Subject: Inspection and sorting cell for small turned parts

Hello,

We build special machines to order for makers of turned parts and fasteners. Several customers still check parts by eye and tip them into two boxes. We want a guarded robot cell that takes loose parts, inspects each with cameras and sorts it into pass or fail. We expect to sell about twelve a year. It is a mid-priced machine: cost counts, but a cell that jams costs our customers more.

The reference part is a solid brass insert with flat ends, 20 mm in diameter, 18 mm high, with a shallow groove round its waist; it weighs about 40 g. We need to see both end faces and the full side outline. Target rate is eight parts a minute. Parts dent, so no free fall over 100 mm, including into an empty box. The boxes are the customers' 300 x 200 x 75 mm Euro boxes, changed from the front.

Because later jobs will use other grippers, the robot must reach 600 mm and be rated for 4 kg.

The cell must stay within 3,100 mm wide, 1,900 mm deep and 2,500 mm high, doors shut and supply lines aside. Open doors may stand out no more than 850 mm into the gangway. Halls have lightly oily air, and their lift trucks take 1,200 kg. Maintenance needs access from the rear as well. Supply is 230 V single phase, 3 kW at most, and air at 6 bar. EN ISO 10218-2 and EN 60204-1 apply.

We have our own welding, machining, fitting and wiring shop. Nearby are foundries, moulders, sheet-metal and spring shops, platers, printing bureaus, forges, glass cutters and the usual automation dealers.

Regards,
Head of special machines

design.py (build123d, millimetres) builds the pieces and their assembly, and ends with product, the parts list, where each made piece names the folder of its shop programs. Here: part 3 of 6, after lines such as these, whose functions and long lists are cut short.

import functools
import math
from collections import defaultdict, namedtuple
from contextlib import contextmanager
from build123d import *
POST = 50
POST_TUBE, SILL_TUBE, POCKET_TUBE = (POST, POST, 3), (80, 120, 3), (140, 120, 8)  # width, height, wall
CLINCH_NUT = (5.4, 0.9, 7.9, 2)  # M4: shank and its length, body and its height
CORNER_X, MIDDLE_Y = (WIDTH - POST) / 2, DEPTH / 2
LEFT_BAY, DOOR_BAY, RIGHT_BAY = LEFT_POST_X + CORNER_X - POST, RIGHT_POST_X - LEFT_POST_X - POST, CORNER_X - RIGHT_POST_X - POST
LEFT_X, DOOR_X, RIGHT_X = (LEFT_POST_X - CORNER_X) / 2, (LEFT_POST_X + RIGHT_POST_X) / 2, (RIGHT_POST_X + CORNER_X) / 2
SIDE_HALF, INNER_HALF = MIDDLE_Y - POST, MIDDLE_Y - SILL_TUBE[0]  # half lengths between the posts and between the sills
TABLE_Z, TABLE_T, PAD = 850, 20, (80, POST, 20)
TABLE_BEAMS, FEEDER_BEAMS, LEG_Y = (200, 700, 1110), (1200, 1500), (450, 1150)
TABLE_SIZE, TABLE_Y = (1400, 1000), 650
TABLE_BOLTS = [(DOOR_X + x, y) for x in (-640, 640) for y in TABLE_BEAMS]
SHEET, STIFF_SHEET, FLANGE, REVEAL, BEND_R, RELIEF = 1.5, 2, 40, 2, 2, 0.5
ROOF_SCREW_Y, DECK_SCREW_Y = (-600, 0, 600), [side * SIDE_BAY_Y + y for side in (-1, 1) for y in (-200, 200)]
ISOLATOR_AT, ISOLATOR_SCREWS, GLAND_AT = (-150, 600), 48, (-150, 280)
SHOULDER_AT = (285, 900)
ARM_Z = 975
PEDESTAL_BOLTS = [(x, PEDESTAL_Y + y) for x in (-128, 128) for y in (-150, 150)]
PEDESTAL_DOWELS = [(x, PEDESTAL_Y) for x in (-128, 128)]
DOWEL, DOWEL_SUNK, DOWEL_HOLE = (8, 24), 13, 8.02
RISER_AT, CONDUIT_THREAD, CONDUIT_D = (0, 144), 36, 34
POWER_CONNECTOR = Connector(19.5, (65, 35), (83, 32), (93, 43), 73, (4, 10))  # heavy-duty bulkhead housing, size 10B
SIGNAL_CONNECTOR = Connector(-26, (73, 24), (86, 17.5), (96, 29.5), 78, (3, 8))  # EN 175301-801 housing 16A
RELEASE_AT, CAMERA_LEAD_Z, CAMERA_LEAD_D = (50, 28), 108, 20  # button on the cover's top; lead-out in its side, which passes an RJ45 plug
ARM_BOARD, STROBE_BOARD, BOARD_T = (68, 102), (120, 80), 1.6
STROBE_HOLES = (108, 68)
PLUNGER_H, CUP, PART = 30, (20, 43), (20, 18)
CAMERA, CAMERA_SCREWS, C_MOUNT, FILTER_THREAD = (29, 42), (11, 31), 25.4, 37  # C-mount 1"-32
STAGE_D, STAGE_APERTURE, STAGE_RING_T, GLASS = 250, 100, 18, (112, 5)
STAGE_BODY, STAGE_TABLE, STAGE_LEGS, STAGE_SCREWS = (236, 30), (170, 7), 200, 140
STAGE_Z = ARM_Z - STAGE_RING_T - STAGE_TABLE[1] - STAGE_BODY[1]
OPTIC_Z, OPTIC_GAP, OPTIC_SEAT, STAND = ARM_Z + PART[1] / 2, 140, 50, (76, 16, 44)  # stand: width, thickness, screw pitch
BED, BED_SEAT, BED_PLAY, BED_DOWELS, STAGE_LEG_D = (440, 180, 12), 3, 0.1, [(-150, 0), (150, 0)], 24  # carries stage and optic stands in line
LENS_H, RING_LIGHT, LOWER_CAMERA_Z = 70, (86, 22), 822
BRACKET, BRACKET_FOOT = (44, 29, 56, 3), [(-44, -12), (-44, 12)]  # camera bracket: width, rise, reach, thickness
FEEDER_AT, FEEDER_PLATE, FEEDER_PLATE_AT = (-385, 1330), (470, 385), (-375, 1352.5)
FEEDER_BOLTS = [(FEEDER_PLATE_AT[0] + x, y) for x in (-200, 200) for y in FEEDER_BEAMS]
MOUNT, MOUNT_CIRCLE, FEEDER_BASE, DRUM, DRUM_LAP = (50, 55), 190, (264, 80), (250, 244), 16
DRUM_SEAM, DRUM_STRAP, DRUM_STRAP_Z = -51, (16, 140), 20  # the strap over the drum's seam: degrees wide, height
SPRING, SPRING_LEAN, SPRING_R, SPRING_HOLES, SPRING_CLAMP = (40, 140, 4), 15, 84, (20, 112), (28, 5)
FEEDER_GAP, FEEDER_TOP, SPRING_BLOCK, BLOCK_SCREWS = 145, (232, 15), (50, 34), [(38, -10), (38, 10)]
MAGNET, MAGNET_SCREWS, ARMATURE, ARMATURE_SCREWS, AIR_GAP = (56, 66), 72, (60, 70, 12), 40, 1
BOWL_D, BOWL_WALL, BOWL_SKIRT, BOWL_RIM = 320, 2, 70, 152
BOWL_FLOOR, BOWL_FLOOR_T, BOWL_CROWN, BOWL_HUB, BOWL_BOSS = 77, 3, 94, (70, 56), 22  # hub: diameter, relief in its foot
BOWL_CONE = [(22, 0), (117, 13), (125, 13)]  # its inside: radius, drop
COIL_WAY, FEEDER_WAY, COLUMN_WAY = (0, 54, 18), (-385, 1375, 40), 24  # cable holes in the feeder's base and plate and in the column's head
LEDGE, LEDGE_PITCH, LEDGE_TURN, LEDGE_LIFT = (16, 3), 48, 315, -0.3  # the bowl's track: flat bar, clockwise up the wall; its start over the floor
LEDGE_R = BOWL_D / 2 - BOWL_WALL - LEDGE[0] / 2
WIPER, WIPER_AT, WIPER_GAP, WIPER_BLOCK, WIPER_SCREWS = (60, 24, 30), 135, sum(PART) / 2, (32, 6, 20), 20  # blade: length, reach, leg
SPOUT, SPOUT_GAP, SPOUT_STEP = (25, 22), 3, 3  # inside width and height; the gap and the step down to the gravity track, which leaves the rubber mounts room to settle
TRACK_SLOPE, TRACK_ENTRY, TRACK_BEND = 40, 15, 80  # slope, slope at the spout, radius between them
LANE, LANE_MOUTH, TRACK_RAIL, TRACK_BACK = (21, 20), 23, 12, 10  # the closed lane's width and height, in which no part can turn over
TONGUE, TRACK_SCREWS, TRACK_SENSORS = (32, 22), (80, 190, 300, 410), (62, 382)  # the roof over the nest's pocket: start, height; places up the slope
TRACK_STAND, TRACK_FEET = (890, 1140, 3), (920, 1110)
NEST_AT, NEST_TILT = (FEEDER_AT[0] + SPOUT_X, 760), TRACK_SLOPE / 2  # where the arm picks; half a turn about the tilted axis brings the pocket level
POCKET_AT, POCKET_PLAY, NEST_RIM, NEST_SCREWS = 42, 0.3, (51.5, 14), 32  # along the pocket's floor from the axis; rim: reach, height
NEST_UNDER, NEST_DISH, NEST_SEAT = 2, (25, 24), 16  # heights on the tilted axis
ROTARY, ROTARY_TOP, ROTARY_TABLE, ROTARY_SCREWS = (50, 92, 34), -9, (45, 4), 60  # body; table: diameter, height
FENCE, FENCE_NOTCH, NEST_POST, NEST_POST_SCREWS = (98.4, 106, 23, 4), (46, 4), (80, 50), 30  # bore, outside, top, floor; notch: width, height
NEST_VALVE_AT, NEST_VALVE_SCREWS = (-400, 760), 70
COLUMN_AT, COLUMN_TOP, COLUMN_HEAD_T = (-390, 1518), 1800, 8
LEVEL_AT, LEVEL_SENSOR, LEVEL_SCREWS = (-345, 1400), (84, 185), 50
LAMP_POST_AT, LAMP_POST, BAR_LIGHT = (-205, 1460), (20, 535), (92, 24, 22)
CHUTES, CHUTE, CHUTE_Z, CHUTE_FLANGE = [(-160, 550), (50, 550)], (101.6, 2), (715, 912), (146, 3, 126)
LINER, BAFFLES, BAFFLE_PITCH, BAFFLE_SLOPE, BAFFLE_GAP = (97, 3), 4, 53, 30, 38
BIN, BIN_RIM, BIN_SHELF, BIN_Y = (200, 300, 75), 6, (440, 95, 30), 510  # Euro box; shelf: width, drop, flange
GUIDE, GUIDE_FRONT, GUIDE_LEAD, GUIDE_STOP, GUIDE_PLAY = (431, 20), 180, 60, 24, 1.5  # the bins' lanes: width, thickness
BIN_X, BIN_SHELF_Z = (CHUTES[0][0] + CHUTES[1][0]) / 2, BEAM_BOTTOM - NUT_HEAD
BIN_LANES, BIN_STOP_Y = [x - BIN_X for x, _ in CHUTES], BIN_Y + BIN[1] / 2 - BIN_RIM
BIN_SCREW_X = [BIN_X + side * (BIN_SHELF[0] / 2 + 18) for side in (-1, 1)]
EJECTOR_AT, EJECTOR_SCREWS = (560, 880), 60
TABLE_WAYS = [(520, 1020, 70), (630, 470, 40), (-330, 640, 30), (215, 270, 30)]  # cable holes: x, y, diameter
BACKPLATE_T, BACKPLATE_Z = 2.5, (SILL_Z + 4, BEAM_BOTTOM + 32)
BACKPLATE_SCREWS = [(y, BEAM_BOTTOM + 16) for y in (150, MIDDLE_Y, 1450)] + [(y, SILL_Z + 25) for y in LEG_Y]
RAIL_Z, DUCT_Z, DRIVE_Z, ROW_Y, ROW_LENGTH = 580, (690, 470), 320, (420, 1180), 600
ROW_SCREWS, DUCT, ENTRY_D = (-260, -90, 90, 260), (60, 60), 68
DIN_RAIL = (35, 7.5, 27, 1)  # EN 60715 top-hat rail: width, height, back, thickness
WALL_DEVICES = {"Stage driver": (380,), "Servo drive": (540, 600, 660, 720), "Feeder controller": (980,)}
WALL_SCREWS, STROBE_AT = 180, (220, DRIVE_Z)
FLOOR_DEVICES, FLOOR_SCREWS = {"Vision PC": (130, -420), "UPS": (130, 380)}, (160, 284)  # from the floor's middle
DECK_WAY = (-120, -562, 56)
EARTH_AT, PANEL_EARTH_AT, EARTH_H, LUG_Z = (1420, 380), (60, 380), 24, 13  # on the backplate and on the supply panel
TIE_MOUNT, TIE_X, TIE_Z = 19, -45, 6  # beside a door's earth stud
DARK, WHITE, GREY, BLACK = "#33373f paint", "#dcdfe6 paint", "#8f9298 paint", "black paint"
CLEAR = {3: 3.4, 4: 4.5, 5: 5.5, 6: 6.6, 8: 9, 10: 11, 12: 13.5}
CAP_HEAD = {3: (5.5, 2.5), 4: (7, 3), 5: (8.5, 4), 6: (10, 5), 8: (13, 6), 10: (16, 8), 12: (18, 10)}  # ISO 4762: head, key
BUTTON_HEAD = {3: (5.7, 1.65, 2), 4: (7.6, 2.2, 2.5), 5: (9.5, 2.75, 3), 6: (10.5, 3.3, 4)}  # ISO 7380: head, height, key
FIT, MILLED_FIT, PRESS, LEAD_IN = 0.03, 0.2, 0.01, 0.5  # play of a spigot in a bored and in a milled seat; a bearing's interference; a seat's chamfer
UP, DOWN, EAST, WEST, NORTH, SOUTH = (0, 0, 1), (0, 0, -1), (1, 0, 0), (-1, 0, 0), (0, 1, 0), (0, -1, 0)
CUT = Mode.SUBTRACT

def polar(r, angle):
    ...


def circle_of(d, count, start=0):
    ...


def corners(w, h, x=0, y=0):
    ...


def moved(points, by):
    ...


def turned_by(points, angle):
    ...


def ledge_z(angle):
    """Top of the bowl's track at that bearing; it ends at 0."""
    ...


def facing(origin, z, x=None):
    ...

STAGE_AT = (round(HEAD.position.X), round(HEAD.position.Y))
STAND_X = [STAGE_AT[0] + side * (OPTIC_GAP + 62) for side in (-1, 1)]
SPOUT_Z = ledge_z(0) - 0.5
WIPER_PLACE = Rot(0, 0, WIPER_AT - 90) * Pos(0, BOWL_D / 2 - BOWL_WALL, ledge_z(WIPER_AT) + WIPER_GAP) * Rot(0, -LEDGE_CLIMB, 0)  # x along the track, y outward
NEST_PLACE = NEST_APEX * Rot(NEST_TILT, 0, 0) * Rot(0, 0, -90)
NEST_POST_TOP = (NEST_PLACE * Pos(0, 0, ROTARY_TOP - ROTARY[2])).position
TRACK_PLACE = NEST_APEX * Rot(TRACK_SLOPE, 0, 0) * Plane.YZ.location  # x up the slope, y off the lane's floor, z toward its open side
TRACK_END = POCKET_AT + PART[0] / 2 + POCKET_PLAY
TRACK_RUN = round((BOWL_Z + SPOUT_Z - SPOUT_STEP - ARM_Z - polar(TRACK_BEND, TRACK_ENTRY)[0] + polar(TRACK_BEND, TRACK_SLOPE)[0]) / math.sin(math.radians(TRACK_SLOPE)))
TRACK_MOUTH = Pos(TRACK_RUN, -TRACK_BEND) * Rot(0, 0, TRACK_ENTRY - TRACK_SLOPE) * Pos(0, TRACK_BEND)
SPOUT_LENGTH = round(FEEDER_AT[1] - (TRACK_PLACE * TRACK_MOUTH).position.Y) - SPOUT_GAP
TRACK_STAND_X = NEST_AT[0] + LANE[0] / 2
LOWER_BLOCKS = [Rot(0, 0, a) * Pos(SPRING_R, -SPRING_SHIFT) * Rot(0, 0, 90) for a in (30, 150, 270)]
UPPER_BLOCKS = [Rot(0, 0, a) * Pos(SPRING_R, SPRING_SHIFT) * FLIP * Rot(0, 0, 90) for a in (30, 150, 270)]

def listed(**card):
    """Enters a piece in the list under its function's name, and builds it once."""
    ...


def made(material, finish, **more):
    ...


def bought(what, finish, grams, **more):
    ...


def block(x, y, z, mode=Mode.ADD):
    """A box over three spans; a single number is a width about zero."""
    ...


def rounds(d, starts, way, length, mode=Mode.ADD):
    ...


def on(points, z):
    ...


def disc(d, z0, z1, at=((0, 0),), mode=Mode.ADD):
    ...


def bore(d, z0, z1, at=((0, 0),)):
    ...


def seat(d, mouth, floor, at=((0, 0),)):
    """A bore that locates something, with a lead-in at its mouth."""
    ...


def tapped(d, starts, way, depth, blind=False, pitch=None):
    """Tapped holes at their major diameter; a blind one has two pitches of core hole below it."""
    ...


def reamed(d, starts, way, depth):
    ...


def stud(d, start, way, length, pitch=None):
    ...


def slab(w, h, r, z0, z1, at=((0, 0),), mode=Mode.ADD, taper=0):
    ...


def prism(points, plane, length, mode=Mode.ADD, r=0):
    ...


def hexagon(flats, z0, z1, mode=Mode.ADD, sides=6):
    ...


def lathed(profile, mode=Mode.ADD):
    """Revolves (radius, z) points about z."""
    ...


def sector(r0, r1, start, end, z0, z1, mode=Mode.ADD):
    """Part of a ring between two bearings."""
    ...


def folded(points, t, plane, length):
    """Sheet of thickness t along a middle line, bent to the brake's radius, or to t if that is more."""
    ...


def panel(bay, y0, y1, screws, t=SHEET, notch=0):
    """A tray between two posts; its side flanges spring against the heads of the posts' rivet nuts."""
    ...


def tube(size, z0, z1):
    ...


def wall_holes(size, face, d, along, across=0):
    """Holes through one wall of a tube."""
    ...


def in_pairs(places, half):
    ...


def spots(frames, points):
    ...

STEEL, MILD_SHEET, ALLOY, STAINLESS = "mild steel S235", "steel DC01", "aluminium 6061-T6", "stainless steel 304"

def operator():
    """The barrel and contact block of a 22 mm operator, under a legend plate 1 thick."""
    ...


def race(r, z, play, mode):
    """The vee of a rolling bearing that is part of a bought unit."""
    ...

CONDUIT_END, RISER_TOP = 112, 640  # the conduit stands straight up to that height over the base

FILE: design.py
@bought("swivel fitting M36 x 1.5 for 34 mm corrugated conduit", "black plastic", 90)
def make_conduit_fitting():
    with BuildPart() as part:
        stud(CONDUIT_THREAD, (0, 0, 0), DOWN, 18, 1.5)
        hexagon(44, 0, 12, sides=8)
        lathed([(0, 12), (23, 12), (23, CONDUIT_END - 10), (20, CONDUIT_END), (0, CONDUIT_END)])
        bore(29, -18, 20)
        bore(CONDUIT_D + 0.5, 20, CONDUIT_END)
    return part.part


CONNECTOR_H, PORT_H, SOCKET_TAIL, SWIVEL_H = 96, 40, 14, 30


def heavy_connector(connector):
    """Bulkhead housing with its insert, and the latched hood with its gland."""
    w, h = connector.opening
    with BuildPart() as part:
        slab(w - 1, h - 1, 3, -SOCKET_TAIL, 0)
        slab(*connector.flange, 4, 0, 4)
        slab(connector.hood, connector.flange[1], 5, 4, 72)
        fillet(part.faces().sort_by(Axis.Z)[-1].edges(), 3)
        block(w - 16, connector.flange[1] + 6, (14, 30))
        hexagon(26, 72, 78)
        disc(26, 78, CONNECTOR_H)
        bore(CLEAR[connector.bolt[0]], 0, 4, corners(*connector.screws))
    return part.part


@bought("rectangular connector size 10B, EE crimp insert, 18 poles + PE, 500 V 16 A, with housing, hood and EMC gland M25 for four 6 mm cables", "#8d9296 paint", 420)
def make_power_connector():
    return heavy_connector(POWER_CONNECTOR)


@bought("rectangular connector size 16A, 25 poles + screen, gold contacts, with housing, hood and EMC gland M25 for six 4.5 mm cables", "#8d9296 paint", 250)
def make_signal_connector():
    return heavy_connector(SIGNAL_CONNECTOR)


@bought("Ethernet panel socket M12 X-coded, M16 x 1.5 body, with its cable plug", "nickel", 45)
def make_camera_socket():
    with BuildPart() as part:
        stud(16, (0, 0, 0), DOWN, SOCKET_TAIL, 1.5)
        hexagon(19, 0, 4)
        lathed([(0, 4), (6, 4), (6, 10), (8, 10), (8, 24), (7, 25), (5, PORT_H), (0, PORT_H)])
    return part.part


@bought("push-in bulkhead union M16 x 1.5 for 6 mm tube", "nickel", 35)
def make_vacuum_bulkhead():
    with BuildPart() as part:
        stud(16, (0, 0, 0), DOWN, SOCKET_TAIL, 1.5)
        hexagon(19, 0, 4)
        disc(13, 4, PORT_H)
        bore(4, -SOCKET_TAIL, PORT_H)
    return part.part


@bought("push button 22 mm, 24 V, brake release", "black plastic", 35)
def make_release_button():
    with BuildPart() as part:
        operator()
        disc(26, 0, 1)
        disc(20, 5, 9)
    return part.part


# ================================================================ table and optics
CHUTE_SCREWS = circle_of(CHUTE_FLANGE[2], 3, 90)
LOWER_BRACKET = Pos(*STAGE_AT, LOWER_CAMERA_Z - CAMERA[1] / 2) * Rot(0, 0, -90)
TRACK_BRACKET = Pos(NEST_AT[0], FEEDER_AT[1], COLUMN_TOP - BRACKET[1]) * Rot(0, 0, -90)
TRACK_FOOT = [(TRACK_STAND_X + 24, y) for y in TRACK_FEET]
STAND_FEET = [(x, y) for x in STAND_X for y in in_pairs([STAGE_AT[1]], STAND[2] / 2)]
NEST_POST_AT = (NEST_AT[0], round(NEST_POST_TOP.Y, 1))
NEST_FEET = [(x, NEST_POST_AT[1]) for x in in_pairs([NEST_AT[0]], NEST_POST_SCREWS / 2)]
NEST_VALVE_FEET = [(NEST_VALVE_AT[0], y) for y in in_pairs([NEST_VALVE_AT[1]], NEST_VALVE_SCREWS / 2)]
BED_Z, STAGE_FEET = TABLE_Z + BED[2] - BED_SEAT, circle_of(STAGE_LEGS, 4, 45)  # the floor of the bed's seats
EJECTOR_FEET = [(EJECTOR_AT[0], y) for y in in_pairs([EJECTOR_AT[1]], EJECTOR_SCREWS / 2)]


@made(STEEL, BLACK)
def make_table():
    """x and y as in the cell."""
    t = TABLE_T
    with BuildPart() as part:
        slab(*TABLE_SIZE, 15, -t, 0, [(DOOR_X, TABLE_Y)])
        bore(CLEAR[12], -t, 0, TABLE_BOLTS)
        bore(CHUTE[0] + 2.4, -t, 0, CHUTES)
        bore(50, -t, 0, [STAGE_AT])
        for x, y, d in TABLE_WAYS:
            bore(d, -t, 0, [(x, y)])
        bore(CLEAR[6], -t, 0, STAND_FEET + NEST_FEET)
        tapped(12, on(moved(PEDESTAL_BOLTS, SHOULDER_AT), 0), DOWN, t)
        reamed(DOWEL[0], on(moved(PEDESTAL_DOWELS, SHOULDER_AT) + moved(BED_DOWELS, STAGE_AT), 0), DOWN, t)
        tapped(6, on(moved(STAGE_FEET, STAGE_AT) + TRACK_FOOT, 0), DOWN, t)
        tapped(5, on([p for chute in CHUTES for p in moved(CHUTE_SCREWS, chute)] + spots([LOWER_BRACKET], BRACKET_FOOT) + EJECTOR_FEET + NEST_VALVE_FEET, 0), DOWN, t)
    return part.part


STAND_SEATS, STAND_SEAT = [(x - STAGE_AT[0], 0) for x in STAND_X], (STAND[1] + BED_PLAY, STAND[0] + BED_PLAY)
BED_WINDOW, BED_RELIEF = 60, 6


@made(ALLOY, "black anodised aluminium")
def make_optic_bed():
    """The seats of both optic stands and of the stage's legs are milled in one set-up."""
    t = BED[2]
    with BuildPart() as part:
        slab(*BED[:2], 6, 0, t)
        bore(BED_WINDOW, 0, t)
        for at in STAND_SEATS:
            prism(moved([corners(*STAND_SEAT)[k] for k in (0, 2, 3, 1)], at), Plane.XY.offset(t - BED_SEAT), BED_SEAT, CUT)
            bore(BED_RELIEF, t - BED_SEAT, t, corners(*STAND_SEAT, *at))
        seat(STAGE_LEG_D + BED_PLAY, t, t - BED_SEAT, STAGE_FEET)
        bore(CLEAR[6], 0, t, STAGE_FEET + moved(STAND_FEET, [-v for v in STAGE_AT]))
        reamed(DOWEL_HOLE, on(BED_DOWELS, t), DOWN, t)
    return part.part


@made(ALLOY, "black anodised aluminium")
def make_stage_leg():
    with BuildPart() as part:
        disc(STAGE_LEG_D, 0, STAGE_Z - BED_Z)
        bore(CLEAR[6], 0, STAGE_Z - BED_Z)
    return part.part


STAGE = "motorised rotary stage, 100 mm aperture, worm 90:1, NEMA 23 stepper motor 24 V 2 A with encoder"
STAGE_MOTOR = (160, 165)  # end of the motor, from the stage's axis


@bought(STAGE, "#4a4b50 paint", 3100)
def make_stage_body():
    d, h = STAGE_BODY
    with BuildPart() as part:
        disc(d, 0, h)
        block((-50, 70), (90, STAGE_MOTOR[1] + 22), (0, h))
        with Locations((70, STAGE_MOTOR[1], h / 2)):
            Box(STAGE_MOTOR[0] - 70, 57, 57, align=(Align.MIN, Align.CENTER, Align.CENTER))
        bore(STAGE_APERTURE, 0, h)
        bore(STAGE_SCREWS + 16.06, 10, h)
        race(STAGE_SCREWS / 2 + 8, 20, 0.04, CUT)
        bore(CLEAR[6], 0, h, STAGE_FEET)
        bore(11, h - 7, h, STAGE_FEET)
    return part.part


@bought(STAGE, "steel", 1400)
def make_stage_table():
    h, top = STAGE_BODY[1], STAGE_BODY[1] + STAGE_TABLE[1]
    with BuildPart() as part:
        disc(STAGE_SCREWS + 16, 10.2, top)
        race(STAGE_SCREWS / 2 + 8, 20, 0, Mode.ADD)
        disc(STAGE_TABLE[0] - FIT, h + 0.5, top)
        bore(STAGE_APERTURE, 0, top)
        tapped(5, on(circle_of(STAGE_SCREWS, 4), top), DOWN, 12)
    return part.part


@made(ALLOY, "#5a5858 paint")
def make_stage_ring():
    with BuildPart() as part:
        lathed([(0, -3), (STAGE_D / 2, -3), (STAGE_D / 2, STAGE_RING_T - 3), (STAGE_D / 2 - 3, STAGE_RING_T), (0, STAGE_RING_T)])
        seat(STAGE_TABLE[0], -3, 0)
        bore(STAGE_APERTURE, 0, STAGE_RING_T)
        seat(GLASS[0], STAGE_RING_T, STAGE_RING_T - GLASS[1])
        bore(CLEAR[5], 0, STAGE_RING_T, circle_of(STAGE_SCREWS, 4))
        bore(10, STAGE_RING_T - 6, STAGE_RING_T, circle_of(STAGE_SCREWS, 4))
    return part.part


@bought("optical window 112 x 5, toughened", "clear", 122, material="glass")
def make_stage_glass():
    with BuildPart() as part:
        disc(GLASS[0] - 0.2, -GLASS[1], 0)
    return part.part


@bought("turned brass insert 20 x 18, the work", "brass", 38, prop=True)
def make_workpiece():
    d, h = PART
    with BuildPart() as part:
        lathed([(0, 0), (d / 2, 0), (d / 2, 6), (d / 2 - 2, 7), (d / 2 - 2, 11), (d / 2, 12), (d / 2, h), (0, h)])
    return part.part


@bought("GigE camera 5 MP, 29 x 29 x 42, C-mount, PoE 3 W, trigger input and exposure output", "#77797d paint", 90)
def make_camera():
    """Looks along -z; its mounting face is toward -x."""
    side, length = CAMERA
    with BuildPart() as part:
        slab(side, side, 2, 0, length)
        block(16, 14, (length, length + 6))
        tapped(C_MOUNT, [(0, 0, 0)], UP, 6, pitch=0.794)
        tapped(3, [(-side / 2, 0, z) for z in CAMERA_SCREWS], EAST, 6)
    return part.part


def lens(profile):
    stud(C_MOUNT, (0, 0, 0), UP, 4, 0.794)
    lathed([(0, 0), *profile, (0, profile[-1][1])])


@bought("C-mount lens 25 mm, filter thread M37", "black anodised aluminium", 140)
def make_lens():
    with BuildPart() as part:
        lens([(14, 0), (14, -11), (20, -11), (20, -26), (22, -26), (22, -40), (20, -40), (20, -52), (22, -52), (22, -LENS_H)])
        tapped(FILTER_THREAD, [(0, 0, -LENS_H)], UP, 7, pitch=0.75)
    return part.part


@bought("LED ring light 86 mm, 24 V 7 W, M37 mount", "#c8cacc paint", 150)
def make_ring_light():
    d, h = RING_LIGHT
    with BuildPart() as part:
        lathed([(0, 0), (d / 2 - 6, 0), (d / 2, -6), (d / 2, -h), (d / 2 - 3, -h), (22, -8), (0, -8)])
        stud(FILTER_THREAD, (0, 0, 0), UP, 5, 0.75)
        bore(FILTER_THREAD - 4, -h, 5)
    return part.part


PROBE_H = 74


@bought("conical C-mount lens with M16 light mount", "#9c9ea2 paint", 160)
def make_probe_lens():
    with BuildPart() as part:
        lens([(14, 0), (14, -2), (25, -2), (25, -10), (22, -12), (22, -30), (10, -66), (10, -PROBE_H)])
        tapped(16, [(0, 0, -PROBE_H)], UP, 7, pitch=0.5)
    return part.part


@bought("LED nose ring light 24 mm, 24 V 2 W, M16 mount", "black anodised aluminium", 15)
def make_nose_light():
    with BuildPart() as part:
        lathed([(0, 0), (9.5, 0), (9.5, -12), (12, -15), (12, -26), (0, -26)])
        stud(16, (0, 0, 0), UP, 5, 0.5)
        bore(13, -26, 5)
    return part.part


TELECENTRIC_H, BACKLIGHT_H = 160, 125


@bought("telecentric C-mount lens 0.25 x, 50 mm clamp seat", "black anodised aluminium", 520)
def make_telecentric_lens():
    r = OPTIC_SEAT / 2 - FIT
    with BuildPart() as part:
        lens([(14, 0), (14, -36), (r, -74), (r, 54 - TELECENTRIC_H), (31, 54 - TELECENTRIC_H), (31, -TELECENTRIC_H)])
    return part.part


@bought("collimated LED backlight, 24 V 3 W, 50 mm clamp seat", "black anodised aluminium", 430)
def make_backlight():
    r = OPTIC_SEAT / 2 - FIT
    with BuildPart() as part:
        lathed([(0, 0), (31, 0), (31, 54), (r, 54), (r, 86), (14, 110), (14, BACKLIGHT_H), (0, BACKLIGHT_H)])
    return part.part


@made(ALLOY, "black anodised aluminium")
def make_optic_stand():
    """The optical axis is z; the foot is toward -y."""
    (w, t, pitch), drop = STAND, OPTIC_Z - BED_Z
    with BuildPart() as part:
        disc(w, -t / 2, t / 2)
        block(w, (-drop, 0), t)
        seat(OPTIC_SEAT, t / 2, -t / 2)
        tapped(6, [(x, -drop, 0) for x in in_pairs([0], pitch / 2)], NORTH, 14, blind=True)
        tapped(6, [(0, w / 2, 0)], SOUTH, (w - OPTIC_SEAT) / 2 + 1)
    return part.part


@made(STEEL, BLACK)
def make_camera_bracket():
    """About the middle of the camera, with its foot toward +z."""
    w, rise, foot, t = BRACKET
    x = -CAMERA[0] / 2 - t / 2
    with BuildPart() as part:
        folded([(x, -18), (x, rise - t / 2), (-foot, rise - t / 2)], t, Plane.XZ.offset(-w / 2), w)
        rounds(CLEAR[3], [(x + t / 2, 0, z - CAMERA[1] / 2) for z in CAMERA_SCREWS], WEST, t, CUT)
        bore(CLEAR[5], rise - t, rise, BRACKET_FOOT)
    return part.part


# ================================================================ feeder, track and nest
MOUNTS_AT, DRUM_SCREWS = circle_of(MOUNT_CIRCLE, 3, 90), (90, 210, 330)
LEAN, LEAF_SCREWS = math.radians(SPRING_LEAN), [(-SPRING_HOLES[0] / 2, 0), (SPRING_HOLES[0] / 2, 0)]


@made(STEEL, BLACK)
def make_feeder_plate():
    """x and y as in the cell."""
    with BuildPart() as part:
        slab(*FEEDER_PLATE, 15, -TABLE_T, 0, [FEEDER_PLATE_AT])
        bore(CLEAR[12], -TABLE_T, 0, FEEDER_BOLTS)
        bore(CLEAR[10], -TABLE_T, 0, moved(MOUNTS_AT, FEEDER_AT))
        bore(CLEAR[8], -TABLE_T, 0, [LAMP_POST_AT])
        bore(FEEDER_WAY[2], -TABLE_T, 0, [FEEDER_WAY[:2]])
    return part.part


@bought("rubber mount 50 x 55, M10 stud and M10 socket", "black rubber", 190)
def make_rubber_mount():
    with BuildPart() as part:
        disc(MOUNT[0], 0, MOUNT[1])
        stud(10, (0, 0, MOUNT[1]), UP, 16)
        tapped(10, [(0, 0, 0)], UP, 13)
    return part.part


@made(STEEL, BLACK)
def make_feeder_base():
    (d, h), step = FEEDER_BASE, DRUM[0] / 2 - SHEET - 0.3
    with BuildPart() as part:
        lathed([(0, -h), (d / 2 - 2, -h), (d / 2, 2 - h), (d / 2, -DRUM_LAP), (step, -DRUM_LAP), (step, -1), (step - 1, 0), (0, 0)])
        tapped(10, on(MOUNTS_AT, -h), UP, 20, blind=True)
        tapped(8, on(spots(LOWER_BLOCKS, BLOCK_SCREWS), 0), DOWN, 14, blind=True)
        tapped(6, [(x, 0, 0) for x in in_pairs([0], MAGNET_SCREWS / 2)], DOWN, 14, blind=True)
        bore(COIL_WAY[2], -h, 0, [COIL_WAY[:2]])
        for angle in DRUM_SCREWS:
            tapped(4, [(*polar(step, angle), -DRUM_LAP / 2)], (*polar(-1, angle), 0), 9, blind=True)
    return part.part


SPRING_SEAT = (FEEDER_GAP / 2 - SPRING[2] / 2 * math.sin(LEAN)) / math.cos(LEAN) - SPRING_HOLES[1] / 2  # up the block's slanted face


@made(STEEL, "zinc steel")
def make_spring_block():
    (length, h), w = SPRING_BLOCK, SPRING[0]
    with BuildPart() as part:
        prism([(0, 0), (length, 0), (length, h), (h * math.tan(LEAN), h)], Plane.XZ.offset(-w / 2), w)
        bore(CLEAR[8], 0, h, BLOCK_SCREWS)
        tapped(8, [(SPRING_SEAT * math.sin(LEAN), y, SPRING_SEAT * math.cos(LEAN)) for y in in_pairs([0], SPRING_HOLES[0] / 2)], (math.cos(LEAN), 0, -math.sin(LEAN)), 15, blind=True)
    return part.part


@made("spring steel", "blackened steel")
def make_feeder_leaf():
    with BuildPart() as part:
        slab(*SPRING[:2], 3, -SPRING[2] / 2, SPRING[2] / 2)
        bore(CLEAR[8], -SPRING[2], SPRING[2], corners(*SPRING_HOLES))
    return part.part


@made(STEEL, "zinc steel")
def make_leaf_clamp():
    with BuildPart() as part:
        slab(SPRING[0], SPRING_CLAMP[0], 3, 0, SPRING_CLAMP[1])
        bore(CLEAR[8], 0, SPRING_CLAMP[1], LEAF_SCREWS)
    return part.part


@bought("vibrator magnet 230 V 120 VA, 50 to 100 Hz", "#8a5a2a plastic", 2900)
def make_feeder_magnet():
    """The air gap is set with a feeler gauge before the leaves' screws are tightened."""
    top = FEEDER_GAP - ARMATURE[2] - AIR_GAP
    with BuildPart() as part:
        block(MAGNET_SCREWS + 16, MAGNET[1], (0, 8))
        block(MAGNET[0] - 22, MAGNET[1], (8, top))
        slab(MAGNET[0], MAGNET[1] + 14, 10, 50, top - 8)
        bore(CLEAR[6], 0, 8, [(x, 0) for x in in_pairs([0], MAGNET_SCREWS / 2)])
    return part.part


ARMATURE_AT = [(0, y) for y in in_pairs([0], ARMATURE_SCREWS / 2)]


@bought("laminated armature for vibrator magnet 120 VA, 0.5 mm insulated electrical steel M400-50A, two M6", "zinc steel", 390)
def make_armature():
    with BuildPart() as part:
        slab(*ARMATURE[:2], 5, -ARMATURE[2], 0)
        tapped(6, on(ARMATURE_AT, 0), DOWN, ARMATURE[2])
    return part.part


@made(ALLOY, "anodised aluminium")
def make_feeder_top():
    d, t = FEEDER_TOP
    with BuildPart() as part:
        disc(d, 0, t)
        tapped(8, on(spots(UPPER_BLOCKS, BLOCK_SCREWS), t), DOWN, t)
        tapped(10, [(0, 0, t)], DOWN, t)
        bore(CLEAR[6], 0, t, ARMATURE_AT)
    return part.part


@made(STAINLESS, "stainless steel")
def make_feeder_drum():
    d, h = DRUM
    with BuildPart() as part:
        disc(d, 0, h)
        bore(d - 2 * SHEET, 0, h)
        for angle in DRUM_SCREWS:
            rounds(CLEAR[5], [(0, 0, DRUM_LAP / 2)], (*polar(1, angle - DRUM_SEAM), 0), d, CUT)
    return part.part


@made(STAINLESS, "stainless steel")
def make_drum_strap():
    with BuildPart() as part:
        sector(DRUM[0] / 2, DRUM[0] / 2 + SHEET, 0, DRUM_STRAP[0], 0, DRUM_STRAP[1])
    return part.part


SPOUT_NOTCH, WIPER_SLIT, LEDGE_NOTCH = 34, (12, 3, 5.5), 26  # degrees; the slit: to each side, below and above the blade's underside


@made(STAINLESS, "stainless steel")
def make_feeder_bowl():
    """The bowl's wall; floor, cone, hub, track and spout are welded to it."""
    r, z = BOWL_D / 2, WIPER_PLACE.position.Z
    with BuildPart() as part:
        disc(BOWL_D, BOWL_SKIRT, BOWL_RIM)
        bore(BOWL_D - 2 * BOWL_WALL, BOWL_SKIRT, BOWL_RIM)
        sector(r - 5, r + 5, -SPOUT_NOTCH, 0, SPOUT_Z - BOWL_WALL, BOWL_RIM, CUT)
        sector(r - 5, r + 5, WIPER_AT - WIPER_SLIT[0], WIPER_AT + WIPER_SLIT[0], z - WIPER_SLIT[1], z + WIPER_SLIT[2], CUT)
    return part.part


@made(STAINLESS, "stainless steel")
def make_bowl_floor():
    under = BOWL_FLOOR - BOWL_FLOOR_T
    with BuildPart() as part:
        disc(BOWL_D - 2 * BOWL_WALL - 0.2, under, BOWL_FLOOR)
        bore(BOWL_BOSS + 0.2, under, BOWL_FLOOR)
        bore(4, under, BOWL_FLOOR, [(BOWL_HUB[0], 0)])  # vents the room under the cone
        sector(LEDGE_R - LEDGE[0] / 2 - 0.2, BOWL_D, LEDGE_TURN - LEDGE_NOTCH, LEDGE_TURN + 0.1, under, BOWL_FLOOR, CUT)  # the track rises out of it
    return part.part


@made(STAINLESS, "stainless steel")
def make_bowl_cone():
    """Upside down, as on the mandrel."""
    inside = [(BOWL_BOSS / 2 + 0.1, 0), *BOWL_CONE]
    with BuildPart() as part:
        lathed(inside + [(r, z - BOWL_WALL) for r, z in reversed(inside)])
    return part.part


@made(STAINLESS, "stainless steel")
def make_bowl_hub():
    (r, relief), under = (d / 2 for d in BOWL_HUB), BOWL_FLOOR - BOWL_FLOOR_T
    with BuildPart() as part:
        lathed([(0, 0.5), (relief, 0.5), (relief, 0), (r, 0), (r, under), (BOWL_BOSS / 2, under), (BOWL_BOSS / 2, BOWL_CROWN), (0, BOWL_CROWN)])
        bore(CLEAR[10], 0, BOWL_CROWN)
        bore(10.6, 0, 7, ARMATURE_AT)  # the armature's screw heads clock the bowl
    return part.part


def ledge_line():
    start = (0, 0, ledge_z(LEDGE_TURN) - LEDGE[1] / 2)
    return Edge.make_helix(LEDGE_PITCH, LEDGE_PITCH * LEDGE_TURN / 360, LEDGE_R, start, lefthand=True).rotate(Axis.Z, LEDGE_TURN)


@made(STAINLESS, "stainless steel")
def make_bowl_track():
    line = ledge_line()
    with BuildPart() as part:
        with BuildSketch(Plane(line @ 0, x_dir=(*polar(1, LEDGE_TURN), 0), z_dir=line % 0)):
            Rectangle(*LEDGE)
        sweep(path=line, is_frenet=True)
    return part.part


@made(STAINLESS, "stainless steel")
def make_bowl_spout():
    t = BOWL_WALL
    x, z = (SPOUT[0] + t) / 2, -t / 2
    with BuildPart() as part:
        folded([(-x, SPOUT[1]), (-x, z), (x, z), (x, SPOUT[1])], t, Plane.XZ.offset(0.2), SPOUT_LENGTH - 0.2)
    return part.part


WIPER_FACE = facing((0, BOWL_WALL + WIPER_BLOCK[1], WIPER[2] - 12), NORTH, WEST)  # on the block, between the screws
WIPER_BOLTS = [(x, 0) for x in in_pairs([0], WIPER_SCREWS / 2)]


@made(STAINLESS, "stainless steel")
def make_wiper_block():
    length, t, h = WIPER_BLOCK
    with BuildPart() as part:
        block(length, h, (-t, 0))
        tapped(5, on(WIPER_BOLTS, 0), DOWN, t)
    return part.part


@made(STAINLESS, "stainless steel")
def make_wiper():
    """Passes parts that stand upright. Its slanted edge steers lying and stacked ones off the narrow track; slots set its height."""
    (length, reach, leg), t, face = WIPER, BOWL_WALL, WIPER_FACE.position
    with BuildPart() as part:
        folded([(-reach, t / 2), (face.Y + t / 2, t / 2), (face.Y + t / 2, leg)], t, Plane.YZ.offset(-length / 2), length)
        prism([(-length / 2, -1), (-length / 2, -reach), (length / 2 - 3, -reach)], Plane.XY, t, CUT)
        with BuildSketch(Plane(WIPER_FACE)):
            with Locations(*WIPER_BOLTS):
                SlotCenterToCenter(3, CLEAR[5], rotation=90)
        extrude(amount=t, mode=CUT)
    return part.part


def track_band(low, high, mouth, start=TRACK_END, run_on=0):
    """The strip between two heights over the lane's floor, up the slope and round the bend; mouth: its top there."""
    end = lambda height, x=0: tuple((TRACK_MOUTH * Pos(x, height)).position)[:2]
    with BuildSketch(mode=Mode.PRIVATE) as band:
        with BuildLine():
            Polyline((TRACK_RUN, high), (start, high), (start, low), (TRACK_RUN, low))
            TangentArc((TRACK_RUN, low), end(low), tangent=(1, 0))
            TangentArc((TRACK_RUN, high), end(mouth), tangent=(1, 0))
            Polyline(end(low), *([end(low, run_on), end(mouth, run_on)] if run_on else []), end(mouth))
        make_face()
    return band.sketch


def track_lane():
    return track_band(0, LANE[1], LANE_MOUTH, 0, 20)


TRACK_BOLTS = [(x, y) for x in TRACK_SCREWS for y in (-TRACK_RAIL / 2, LANE[1] + TRACK_RAIL / 2)]

@made("acetal (POM)", "black plastic")
def make_gravity_track():
    """A lane with floor, back and roof, shut by the stand; the roof runs on as a tongue over the nest's pocket."""
    side, top, back = LANE[0] / 2, LANE[1] + TRACK_RAIL, -LANE[0] / 2 - TRACK_BACK
    band, lane = track_band(-TRACK_RAIL, top, top), track_lane()
    with BuildPart() as part:
        with BuildSketch(Plane.XY.offset(back)) as outline:
            add(band)
            Polygon((TONGUE[0], TONGUE[1]), (TRACK_END, TONGUE[1]), (TRACK_END, top), (TONGUE[0], top), align=None)
            fillet(outline.vertices().sort_by_distance((TRACK_END, TONGUE[1]))[0], 5)
        extrude(amount=side - back)
        with BuildSketch(Plane.XY.offset(-side)):
            add(lane)
        extrude(amount=LANE[0], mode=CUT)
        tapped(4, on(TRACK_BOLTS, side), DOWN, 15, blind=True)
        tapped(8, [(x, PART[1] / 2, -side) for x in TRACK_SENSORS], DOWN, TRACK_BACK, pitch=1)
    return part.part


@made(STAINLESS, "stainless steel")
def make_track_stand():
    """Its upright shuts the track's lane at x = 0, with sight slots at the parts' waist; y as in the cell, z from the table."""
    (near, far, t), top = TRACK_STAND, LANE[1] + TRACK_RAIL
    slope = Pos(-TRACK_STAND_X, 0, -TABLE_Z) * TRACK_PLACE * Pos(0, 0, LANE[0] / 2)
    at = lambda x, y, frame=Location(): tuple((slope * frame * Pos(x, y)).position)[1:]
    (y0, z0), mouth = at(TRACK_END, -TRACK_RAIL), at(0, 0, TRACK_MOUTH)
    under = lambda y: z0 + (y - y0) * math.tan(math.radians(TRACK_SLOPE))
    with BuildPart() as part:
        prism([(near, 2 * t), (far - 4 * t, 2 * t), (far - 4 * t, under(far) - 30), (mouth[0], mouth[1] - 2 * TRACK_RAIL), mouth, at(0, top, TRACK_MOUTH), at(TRACK_RUN + 20, top),
               at(TRACK_END, top), (y0, z0), (near, under(near))], Plane.YZ, t)
        folded([(t / 2, 4 * t), (t / 2, t / 2), (36, t / 2)], t, Plane.XZ.offset(4 * t - far), far - 4 * t - near)
        folded([(t / 2, far - 6 * t), (t / 2, far - t / 2), (28, far - t / 2)], t, Plane.XY.offset(4 * t), round(under(far)) - 50)
        prism([(near + 40, 45), (far - 50, 45), (far - 50, under(far - 50) - 45), (near + 40, under(near + 40) - 45)], Plane.YZ, t, CUT, r=12)
        with BuildSketch(Plane(slope)):
            with Locations(*[((a + b) / 2 - 15, PART[1] / 2) for a, b in zip(TRACK_SCREWS, TRACK_SCREWS[1:])]):
                SlotOverall(100, 5)
            with Locations((TRACK_SENSORS[0], PART[1] / 2)):
                Circle(2.5)
            with Locations(*TRACK_BOLTS):
                Circle(CLEAR[4] / 2)
        extrude(amount=t, mode=CUT)
        bore(CLEAR[6], 0, t, [(x - TRACK_STAND_X, y) for x, y in TRACK_FOOT])
    return part.part


ROTARY_BOLTS, NEST_BOLTS = [(0, y) for y in in_pairs([0], ROTARY_SCREWS / 2)], circle_of(NEST_SCREWS, 4, 45)
NEST_POST_PLACE = Pos(*NEST_POST_AT, TABLE_Z)


@made(ALLOY, "black anodised aluminium")
def make_nest_post():
    (w, t), top = NEST_POST, NEST_POST_PLACE.inverse() * NEST_PLACE * Pos(0, 0, ROTARY_TOP - ROTARY[2])
    with BuildPart() as part:
        block(w, t, (0, ARM_Z - TABLE_Z))
        split(bisect_by=Plane(top), keep=Keep.BOTTOM)
        tapped(6, [(x, 0, 0) for x in in_pairs([0], NEST_POST_SCREWS / 2)], UP, 14, blind=True)
        tapped(6, [(top * Pos(p)).position for p in ROTARY_BOLTS], -Plane(top).z_dir, 14, blind=True)
    return part.part


ESCAPEMENT = "pneumatic rotary actuator with table, twin cylinder size 10, 180 degrees, 0.9 N m at 5 bar, with bearing, set end stops, shock absorbers, throttles and two 24 V switches"


@bought(ESCAPEMENT, "anodised aluminium", 430)
def make_escapement_body():
    with BuildPart() as part:
        slab(*ROTARY[:2], 2, ROTARY_TOP - ROTARY[2], ROTARY_TOP)
        disc(ROTARY_TABLE[0] + 1, ROTARY_TOP, ROTARY_TOP + 4.5)
        rounds(10, [(x, ROTARY[1] / 2, ROTARY_TOP - 20) for x in (-10, 10)], NORTH, 17)
        bore(30.04, ROTARY_TOP - 20, 0)
        race(15, ROTARY_TOP - 8, 0.04, CUT)
        bore(CLEAR[6], ROTARY_TOP - ROTARY[2], ROTARY_TOP, ROTARY_BOLTS)
    return part.part


@bought(ESCAPEMENT, "steel", 100)
def make_escapement_table():
    d, top = ROTARY_TABLE
    with BuildPart() as part:
        disc(d, ROTARY_TOP + 4.7, top)
        disc(30, ROTARY_TOP - 19.8, top)
        race(15, ROTARY_TOP - 8, 0, Mode.ADD)
        tapped(5, on(NEST_BOLTS, top), DOWN, 9)
    return part.part


@made(ALLOY, "black anodised aluminium")
def make_nest_fence():
    """Keeps the part in its pocket while the nest turns; the track comes in through the notch."""
    inside, outside, top, floor = FENCE
    with BuildPart() as part:
        disc(outside, ROTARY_TOP, top)
        bore(inside, ROTARY_TOP + floor, top)
        bore(ROTARY_TABLE[0] + 1.1, ROTARY_TOP, top)
        block((-outside, 0), FENCE_NOTCH[0], (FENCE_NOTCH[1], top), CUT)
        bore(CLEAR[6], ROTARY_TOP, top, ROTARY_BOLTS)
    return part.part


def nest_pocket():
    """On its own floor; it is open toward the rim."""
    with BuildSketch(mode=Mode.PRIVATE) as pocket:
        with Locations((POCKET_AT + PART[0] / 2, 0)):
            SlotCenterToCenter(PART[0], PART[0] + 2 * POCKET_PLAY)
    return pocket.sketch


@made("acetal (POM)", "black plastic")
def make_nest():
    """The escapement: its one pocket takes a part off the slope and turns it upright under the cup, while its rim holds back the queue."""
    lip, crest = turned_by([(NEST_RIM[0], 0), NEST_RIM], NEST_TILT)
    pocket = nest_pocket()
    with BuildPart() as part:
        lathed([(0, NEST_UNDER), (lip[0], NEST_UNDER), lip, crest, NEST_DISH, (0, NEST_DISH[1])])
        seat(ROTARY_TABLE[0] + 0.1, NEST_UNDER, ROTARY_TABLE[1])
        bore(12, NEST_UNDER, NEST_DISH[1])
        with BuildSketch(Plane.XY.rotated((0, -NEST_TILT, 0))):
            add(pocket)
        extrude(amount=2 * PART[1], mode=CUT)
        bore(CLEAR[5], NEST_UNDER, NEST_DISH[1], NEST_BOLTS)
        bore(10, NEST_SEAT, NEST_DISH[1], NEST_BOLTS)
    return part.part


@bought("solenoid valve 5/2, 24 V 1 W, on a base with push-in ports", "black plastic", 110)
def make_nest_valve():
    with BuildPart() as part:
        block(22, NEST_VALVE_SCREWS + 14, (0, 5))
        block(22, NEST_VALVE_SCREWS - 14, (5, 40))
        bore(CLEAR[5], 0, 5, [(0, y) for y in in_pairs([0], NEST_VALVE_SCREWS / 2)])
    return part.part


SENSOR_H = 48


@bought("diffuse optical sensor M8 x 1, 24 V PNP, background suppressed from 15 mm", "nickel", 15)
def make_proximity_sensor():
    with BuildPart() as part:
        stud(8, (0, 0, 0), UP, 36, 1)
        disc(7, 36, SENSOR_H)
    return part.part


@made(STEEL, BLACK)
def make_camera_column():
    with BuildPart() as part:
        tube(POST_TUBE, 0, COLUMN_TOP - TABLE_Z)
        wall_holes(POST_TUBE, EAST, 5, [40])  # lets the air out while the ends are welded shut
    return part.part


LEVEL_BOLTS = [(x, 0) for x in in_pairs([0], LEVEL_SCREWS / 2)]


@made(STEEL, BLACK)
def make_column_head():
    """x and y as in the cell."""
    (x, y), camera, t = COLUMN_AT, (NEST_AT[0], FEEDER_AT[1]), COLUMN_HEAD_T
    with BuildPart() as part:
        prism([(x - 34, y + 32), (x - 34, LEVEL_AT[1] - 30), (camera[0] - 30, camera[1] - 30), (camera[0] + 34, camera[1] - 30), (camera[0] + 34, camera[1] + 70), (x + 40, y + 32)], Plane.XY, t, r=10)
        bore(COLUMN_WAY, 0, t, [camera, LEVEL_AT])
        bore(CLEAR[5], 0, t, moved(LEVEL_BOLTS, LEVEL_AT))
        tapped(5, on(spots([TRACK_BRACKET], BRACKET_FOOT), t), DOWN, t)
    return part.part


@bought("laser level sensor in a shade tube, 24 V 3 W", "black plastic", 450)
def make_level_sensor():
    d, h = LEVEL_SENSOR
    with BuildPart() as part:
        disc(d, -h, 0)
        bore(d - 8, -h, 60 - h)
        tapped(5, on(LEVEL_BOLTS, 0), DOWN, 11)
    return part.part


@made(STAINLESS, "stainless steel")
def make_lamp_post():
    d, h = LAMP_POST
    with BuildPart() as part:
        disc(d, 0, h)
        tapped(8, [(0, 0, 0)], UP, 14, blind=True)
        tapped(6, [(0, 0, h)], DOWN, 13, blind=True)
    return part.part


@bought("LED bar light 90 mm, 24 V 4 W", "white paint", 90)
def make_bar_light():
    length, w, h = BAR_LIGHT
    with BuildPart() as part:
        block((10 - length, 10), w, (0, h))
        block((14 - length, -12), (-w / 2, 1 - w / 2), (3, h - 3), CUT)
        bore(CLEAR[6], 0, h)
    return part.part


# ================================================================ chutes, bins and vacuum
@made(STAINLESS, "stainless steel")
def make_chute_tube():
    with BuildPart() as part:
        disc(CHUTE[0], *CHUTE_Z)
        bore(CHUTE[0] - 2 * CHUTE[1], *CHUTE_Z)
    return part.part


@made(STAINLESS, "stainless steel")
def make_chute_flange():
    with BuildPart() as part:
        disc(CHUTE_FLANGE[0], 0, CHUTE_FLANGE[1])
        bore(CHUTE[0] + 0.3, 0, CHUTE_FLANGE[1])
        bore(CLEAR[5], 0, CHUTE_FLANGE[1], CHUTE_SCREWS)
    return part.part


@made("PA12", "black plastic")
def make_chute_liner():
    """Hangs on the chute's rim at z = 0; its baffles let a part down in steps of 53 mm."""
    (d, t), tilt = LINER, math.tan(math.radians(BAFFLE_SLOPE))
    r = d / 2 - t
    with BuildPart() as part:
        disc(d, CHUTE_Z[0] - CHUTE_Z[1], 0)
        disc(CHUTE[0], 0, t)
        bore(2 * r, CHUTE_Z[0] - CHUTE_Z[1], t)
        with BuildPart() as baffles:
            for k in range(BAFFLES):
                edge = [((-1) ** k * x, -k * BAFFLE_PITCH - (x + r) * tilt) for x in (-r - 1, r - BAFFLE_GAP)]
                prism(edge + [(x, z - t - 0.5) for x, z in reversed(edge)], Plane.XZ.offset(-d / 2), d)
            disc(d - t, CHUTE_Z[0] - CHUTE_Z[1], t, mode=Mode.INTERSECT)
    return part.part


GUIDE_SCREWS = [(x, y) for x in (7.5 - GUIDE[0] / 2, 0, GUIDE[0] / 2 - 7.5) for y in (GUIDE_FRONT + GUIDE_LEAD + 20, BIN_STOP_Y + GUIDE_STOP / 2)]


@made("acetal (POM)", "black plastic")
def make_bin_guide():
    """Two lanes with a lead-in and a back stop; the sensors lie behind the stop's face. x from the shelf's middle, y as in the cell."""
    (w, t), half = GUIDE, BIN[0] / 2 - BIN_RIM + GUIDE_PLAY
    with BuildPart() as part:
        block(w, (GUIDE_FRONT, BIN_STOP_Y + GUIDE_STOP), (0, t))
        for side, x in zip((-1, 1), BIN_LANES):
            outer, inner, lead = x + side * half, x - side * half, GUIDE_FRONT + GUIDE_LEAD
            with BuildSketch() as lane:
                Polygon((side * 1.5, GUIDE_FRONT), (side * (w / 2 - 2), GUIDE_FRONT), (outer, lead), (outer, BIN_STOP_Y), (inner, BIN_STOP_Y), (inner, lead), align=None)
                fillet(lane.vertices().group_by(Axis.Y)[-1], 6)
            extrude(amount=t, dir=UP, mode=CUT)
        tapped(5, on(GUIDE_SCREWS, t), DOWN, t)
        tapped(8, [(x, BIN_STOP_Y + GUIDE_STOP, t / 2) for x in BIN_LANES], SOUTH, GUIDE_STOP, pitch=1)
    return part.part


@made(MILD_SHEET, DARK)
def make_bin_shelf():
    """Hangs from z = 0; x from its middle, y as in the cell."""
    (w, drop, lip), t = BIN_SHELF, STIFF_SHEET
    near, far = TABLE_BEAMS[0] - POST / 2, TABLE_BEAMS[1] + POST / 2
    x, top, floor = (w - t) / 2, -t / 2, -drop - t / 2
    with BuildPart() as part:
        folded([(-x - lip, top), (-x, top), (-x, floor), (x, floor), (x, top), (x + lip, top)], t, Plane.XZ.offset(-far), far - near)
        bore(7, -t, 0, [(bolt - BIN_X, y) for bolt in BIN_SCREW_X for y in TABLE_BEAMS[:2]])
        bore(CLEAR[5], -drop - t, -drop, GUIDE_SCREWS)
    return part.part


def parts_bin():
    w, length, h = BIN
    with BuildPart() as part:
        slab(w - 2 * BIN_RIM, length - 2 * BIN_RIM, 10, 0, h)
        slab(w, length, 12, h - 14, h)
        slab(w - 17, length - 17, 8, 3, h, mode=CUT)
    return part.part


@bought("Euro box 300 x 200 x 75, green", "#2e7d4f plastic", 380, material="PP")
def make_pass_bin():
    return parts_bin()


@bought("Euro box 300 x 200 x 75, red", "#b02820 plastic", 380, material="PP")
def make_fail_bin():
    return parts_bin()


@bought("vacuum ejector with 24 V suck and blow valves and vacuum switch", "#3a5f8a plastic", 220)
def make_vacuum_ejector():
    with BuildPart() as part:
        block(22, EJECTOR_SCREWS + 14, (0, 5))
        block(22, EJECTOR_SCREWS - 14, (5, 70))
        bore(CLEAR[5], 0, 5, [(0, y) for y in in_pairs([0], EJECTOR_SCREWS / 2)])
    return part.part


# ================================================================ cabinet; on the backplate x is the cell's y and y its height
RAIL_SCREWS = [(row + x, RAIL_Z) for row in ROW_Y for x in ROW_SCREWS]
DUCT_SCREWS = [(row + x, z) for row in ROW_Y for z in DUCT_Z for x in ROW_SCREWS[::3]]
DRIVE_SCREWS = [(x, y) for xs in WALL_DEVICES.values() for x in xs for y in in_pairs([DRIVE_Z], WALL_SCREWS / 2)]
BACKPLATE_NUTS = RAIL_SCREWS + DUCT_SCREWS + DRIVE_SCREWS + corners(*STROBE_HOLES, *STROBE_AT)
FLOOR_NUTS = [p for at in FLOOR_DEVICES.values() for p in corners(*FLOOR_SCREWS, *at)]


@made("galvanised steel DX51D", "zinc steel")
def make_backplate():
    t = BACKPLATE_T
    with BuildPart() as part:
        slab(2 * (SIDE_HALF - REVEAL), BACKPLATE_Z[1] - BACKPLATE_Z[0], 4, -t, 0, [(MIDDLE_Y, sum(BACKPLATE_Z) / 2)])
        bore(CLEAR[6], -t, 0, BACKPLATE_SCREWS)
        bore(CLEAR[5], -t, 0, [EARTH_AT])
        bore(ENTRY_D, -t, 0, [(MIDDLE_Y, z) for z in DUCT_Z])
        bore(CLINCH_NUT[0], -t, 0, BACKPLATE_NUTS)
    return part.part


@made(MILD_SHEET, WHITE)
def make_cabinet_floor():
    with BuildPart() as part:
        panel(RIGHT_BAY, -INNER_HALF, INNER_HALF, DECK_SCREW_Y, STIFF_SHEET)
        bore(CLINCH_NUT[0], -STIFF_SHEET, 0, FLOOR_NUTS)
    return part.part


@made(MILD_SHEET, WHITE)
def make_cabinet_deck():
    with BuildPart() as part:
        panel(RIGHT_BAY, 2 * SHEET - MIDDLE_Y, MIDDLE_Y - 2 * SHEET, DECK_SCREW_Y, STIFF_SHEET, FLANGE)
        bore(DECK_WAY[2], -STIFF_SHEET, 0, [DECK_WAY[:2]])
    return part.part


@made("FR4", "green")
def make_strobe_board():
    with BuildPart() as part:
        slab(*STROBE_BOARD, 3, 0, BOARD_T)
        bore(4.3, 0, BOARD_T, corners(*STROBE_HOLES))
    return part.part


BOARD_POST = 12


@bought("hexagon spacer M4 x 12, male-female, brass", "brass", 4)
def make_board_spacer():
    with BuildPart() as part:
        hexagon(7, 0, BOARD_POST)
        stud(4, (0, 0, 0), DOWN, 6)
        tapped(4, [(0, 0, BOARD_POST)], DOWN, 9)
    return part.part


@bought("top-hat rail 35 x 7.5, 600 long", "zinc steel", 200, name="Top-hat rail")
def make_top_hat_rail():
    w, h, back, t = DIN_RAIL
    with BuildPart() as part:
        block(ROW_LENGTH, back, (0, h))
        block(ROW_LENGTH, w, (h - t, h))
        block(ROW_LENGTH, back - 2 * t, (t, h), CUT)
        bore(CLEAR[4], 0, t, [(x, 0) for x in ROW_SCREWS])
    return part.part


@bought("slotted wire duct 60 x 60, 600 long, PVC", "#8d9296 plastic", 260, material="PVC")
def make_wire_duct():
    w, h = DUCT
    with BuildPart() as part:
        block(ROW_LENGTH, w, (0, h))
        block(ROW_LENGTH, w - 4, (2, h), CUT)
        with Locations((0, 0, 10)), GridLocations(20, 0, ROW_LENGTH // 20 - 1, 1):
            Box(12, w, h, align=(Align.CENTER, Align.CENTER, Align.MIN), mode=CUT)
        bore(CLEAR[4], 0, 2, [(x, 0) for x in ROW_SCREWS[::3]])
    return part.part


def rail_device(w, h, d, pitch=7.5):
    """A case that clips over the top-hat rail, with a row of terminals along its top and bottom."""
    rail, high, _, t = DIN_RAIL
    with BuildPart() as part:
        block(w, h, (3, d))
        block(w, rail + 0.2, (high - t - 0.1, high), CUT)
        block(w, rail - 1.2, (3, high), CUT)
        for side in (-1, 1):
            block(w, (side * (h / 2 - 14), side * h / 2), (0.7 * d, d), CUT)
            count = max(int(w / pitch) - 1, 1)
            bore(4, 0.7 * d - 4, d, [((k - (count - 1) / 2) * pitch, side * (h / 2 - 7)) for k in range(count)])
    return part.part


@bought("PLC 24 V, 24 inputs, 16 outputs, Ethernet", "#4a5560 plastic", 550, name="PLC")
def make_plc():
    return rail_device(130, 100, 75)


@bought("four-axis robot motion controller 24 V, EtherCAT", "#30343a plastic", 600)
def make_robot_controller():
    return rail_device(120, 110, 95, 15)


@bought("safety controller 24 V, two channels, 20 inputs, timed outputs, manual reset", "#e8c010 plastic", 320)
def make_safety_relay():
    return rail_device(68, 100, 112)


@bought("gigabit PoE switch, 8 ports, 24 V", "#30343a plastic", 480)
def make_ethernet_switch():
    return rail_device(80, 110, 90, 16)


@bought("terminal strip 24 V, fused, 12 ways", "#3060b0 plastic", 160)
def make_low_voltage_terminals():
    return rail_device(80, 60, 48, 6)


@bought("power supply 230 V to 24 V 10 A", "aluminium", 950)
def make_power_supply():
    return rail_device(64, 116, 115)


@bought("safety contactor 4 poles 18 A, 24 V coil", "#d8d8d0 plastic", 380)
def make_contactor():
    return rail_device(45, 80, 90, 10)


@bought("mains filter 230 V 16 A", "zinc steel", 420)
def make_mains_filter():
    return rail_device(56, 100, 70, 14)


@bought("circuit breaker 2 poles C10", "#e6e6e0 plastic", 230)
def make_breaker():
    return rail_device(36, 86, 72, 12)


@bought("terminal strip 230 V with earth, 10 ways", "#8d9296 plastic", 180)
def make_mains_terminals():
    return rail_device(80, 60, 48, 8)


DRIVE_H = 160


def wall_device(w, d):
    with BuildPart() as part:
        block(w, WALL_SCREWS + 14, (0, 2))
        block(w, DRIVE_H, (2, d))
        with Locations((-w / 2, 0, d / 2)), GridLocations(0, 12, 1, 11):
            Box(8, 6, d / 2, mode=CUT)
        with Locations((w / 6, 0, d)), GridLocations(0, 46, 1, 3):
            Box(12, 32, 16)
        bore(CLEAR[4], 0, 2, [(0, y) for y in in_pairs([0], WALL_SCREWS / 2)])
    return part.part


@bought("servo drive 230 V 400 W, 2.8 A, 10 A peak, 24 V control supply, safe torque off, dynamic brake, built-in braking chopper and 40 W resistor, brake output", "#d0d2d4 plastic", 900)
def make_servo_drive():
    return wall_device(46, 150)


@bought("closed-loop stepper driver 24 V 3 A", "#202428 plastic", 300)
def make_stage_driver():
    return wall_device(36, 80)


@bought("variable-frequency feeder controller 230 V 3 A, with fuse and enable input", "#6a7078 plastic", 900)
def make_feeder_controller():
    return wall_device(90, 110)


FLOOR_CASE = (190, 260)


def floor_device(h):
    with BuildPart() as part:
        block(FLOOR_CASE[0], FLOOR_SCREWS[1] + 16, (0, 2))
        block(*FLOOR_CASE, (2, h))
        with Locations((0, 0, h)), GridLocations(12, 0, 14, 1):
            Box(6, FLOOR_CASE[1] - 30, 12, mode=CUT)
        bore(CLEAR[4], 0, 2, corners(*FLOOR_SCREWS))
    return part.part


@bought("industrial vision PC, fanless, 230 V 150 W", "#3c4046 paint", 5200, name="Vision PC")
def make_vision_pc():
    return floor_device(110)


@bought("UPS 230 V 600 VA with remote power-off input", "black plastic", 6500, name="UPS")
def make_ups():
    return floor_device(150)


def earth_lug():
    disc(11, LUG_Z - 1, LUG_Z + 1)
    hexagon(8, LUG_Z + 1, LUG_Z + 5)
    disc(5, LUG_Z + 5, EARTH_H)


@bought("earth stud M5 with serrated lock washer, ring lug and nut", "brass", 12)
def make_earth_stud():
    with BuildPart() as part:
        disc(13, 0, 1)
        hexagon(10, 1, LUG_Z - 1)
        earth_lug()
        tapped(5, [(0, 0, 0)], UP, 9)
    return part.part


@bought("weld-on earth stud M5 with lock washer, ring lug and nut", "steel", 11, material=STEEL)
def make_welded_earth_stud():
    with BuildPart() as part:
        disc(18, 0, 2)
        disc(10, 2, LUG_Z - 1)
        earth_lug()
    return part.part


@bought("self-adhesive cable tie mount 19 x 19 with its tie", "black plastic", 2)
def make_cable_tie():
    with BuildPart() as part:
        slab(TIE_MOUNT, TIE_MOUNT, 2, 0, 2)
        block(4, 8, (2, TIE_Z + 4))
        rounds(4.2, [(-2, 0, TIE_Z)], EAST, 4, CUT)
    return part.part


@functools.cache
def cable_bush(d, length):
    # Lines a cable hole from its mouth at z = 0; the ribs that grip the hole are left off
    def shape():
        r, wall_t = d / 2, 1.5
        with BuildPart() as part:
            lathed([(r - wall_t, wall_t), (r + 2.5, wall_t), (r + 2.5, 0), (r, 0), (r, -length), (r - wall_t, -length)])
        return part.part
    return listed(name=f"Cable bush {d}", bought=f"ribbed push-in cable bush, nylon, for a {d} mm hole", finish="black plastic", material="PA6")(shape)


@bought("split cable bush, nylon, for three leads with plugs in a 20 mm hole", "white plastic", 2, material="PA6")
def make_split_bush():
    with BuildPart() as part:
        disc(CAMERA_LEAD_D + 5, 0, 1.5)
        disc(CAMERA_LEAD_D, -6, 0)
        slab(14, 8, 3, -6, 1.5, mode=CUT)
    return part.part


@functools.cache
def edge_strip(d, t):
    """Lines a cable hole in sheet that lies from z = -t to 0."""
    def shape():
        r, lip = d / 2, 1.5
        with BuildPart() as part:
            lathed([(r - lip, lip), (r + 4, lip), (r + 4, 0), (r, 0), (r, -t), (r + 4, -t), (r + 4, -t - lip), (r - lip, -t - lip)])
        return part.part
    return listed(name=f"Edge strip {d}", bought=f"grommet strip EPDM for a {d} mm hole", finish="black rubber", material="rubber EPDM")(shape)


ISOLATOR = "lockable main switch 230 V 25 A with auxiliary contact, panel mounting"


@bought(ISOLATOR, "#d8281c plastic", 60)
def make_isolator_handle():
    with BuildPart() as part:
        slab(66, 66, 5, 0, 12)
        disc(46, 12, 20)
        slab(12, 46, 4, 20, 38)
        disc(8, -SHEET, 0)
        bore(CLEAR[4], 0, 12, corners(ISOLATOR_SCREWS, ISOLATOR_SCREWS))
    return part.part


@bought(ISOLATOR, "#8d9296 plastic", 170)
def make_isolator_switch():
    with BuildPart() as part:
        block(62, 62, (-72, -SHEET))
        tapped(4, on(corners(ISOLATOR_SCREWS, ISOLATOR_SCREWS), -SHEET), DOWN, 10)
    return part.part


# ================================================================ standard parts
def standard(name, what, shape, finish="zinc steel"):
    return listed(name=name, bought=what, finish=finish)(shape)


@functools.cache
def cap_screw(d, length):
    def shape():
        with BuildPart() as part:
            disc(CAP_HEAD[d][0], 0, d)
            hexagon(CAP_HEAD[d][1], 0.45 * d, d, CUT)
            disc(d, -length, 0)
        return part.part
    return standard(f"Cap screw M{d}x{length}", f"ISO4762 M{d}x{length}", shape)


def button_head(d, length):
    head, h, key = BUTTON_HEAD[d]
    with BuildPart() as part:
        lathed([(0, 0), (head / 2, 0), (head / 2, 0.15 * h), (0.45 * head, 0.4 * h), (0.2 * head, h), (0, h)])
        hexagon(key, 0.3 * h, h, CUT)
        disc(d, -length, 0)
    return part.part


@functools.cache
def button_screw(d, length):
    return standard(f"Button screw M{d}x{length}", f"ISO7380 M{d}x{length}", lambda: button_head(d, length))


@listed(bought="ISO7380 M6x8", finish="blackened steel")
def make_blanking_screw():
    return button_head(6, 8)
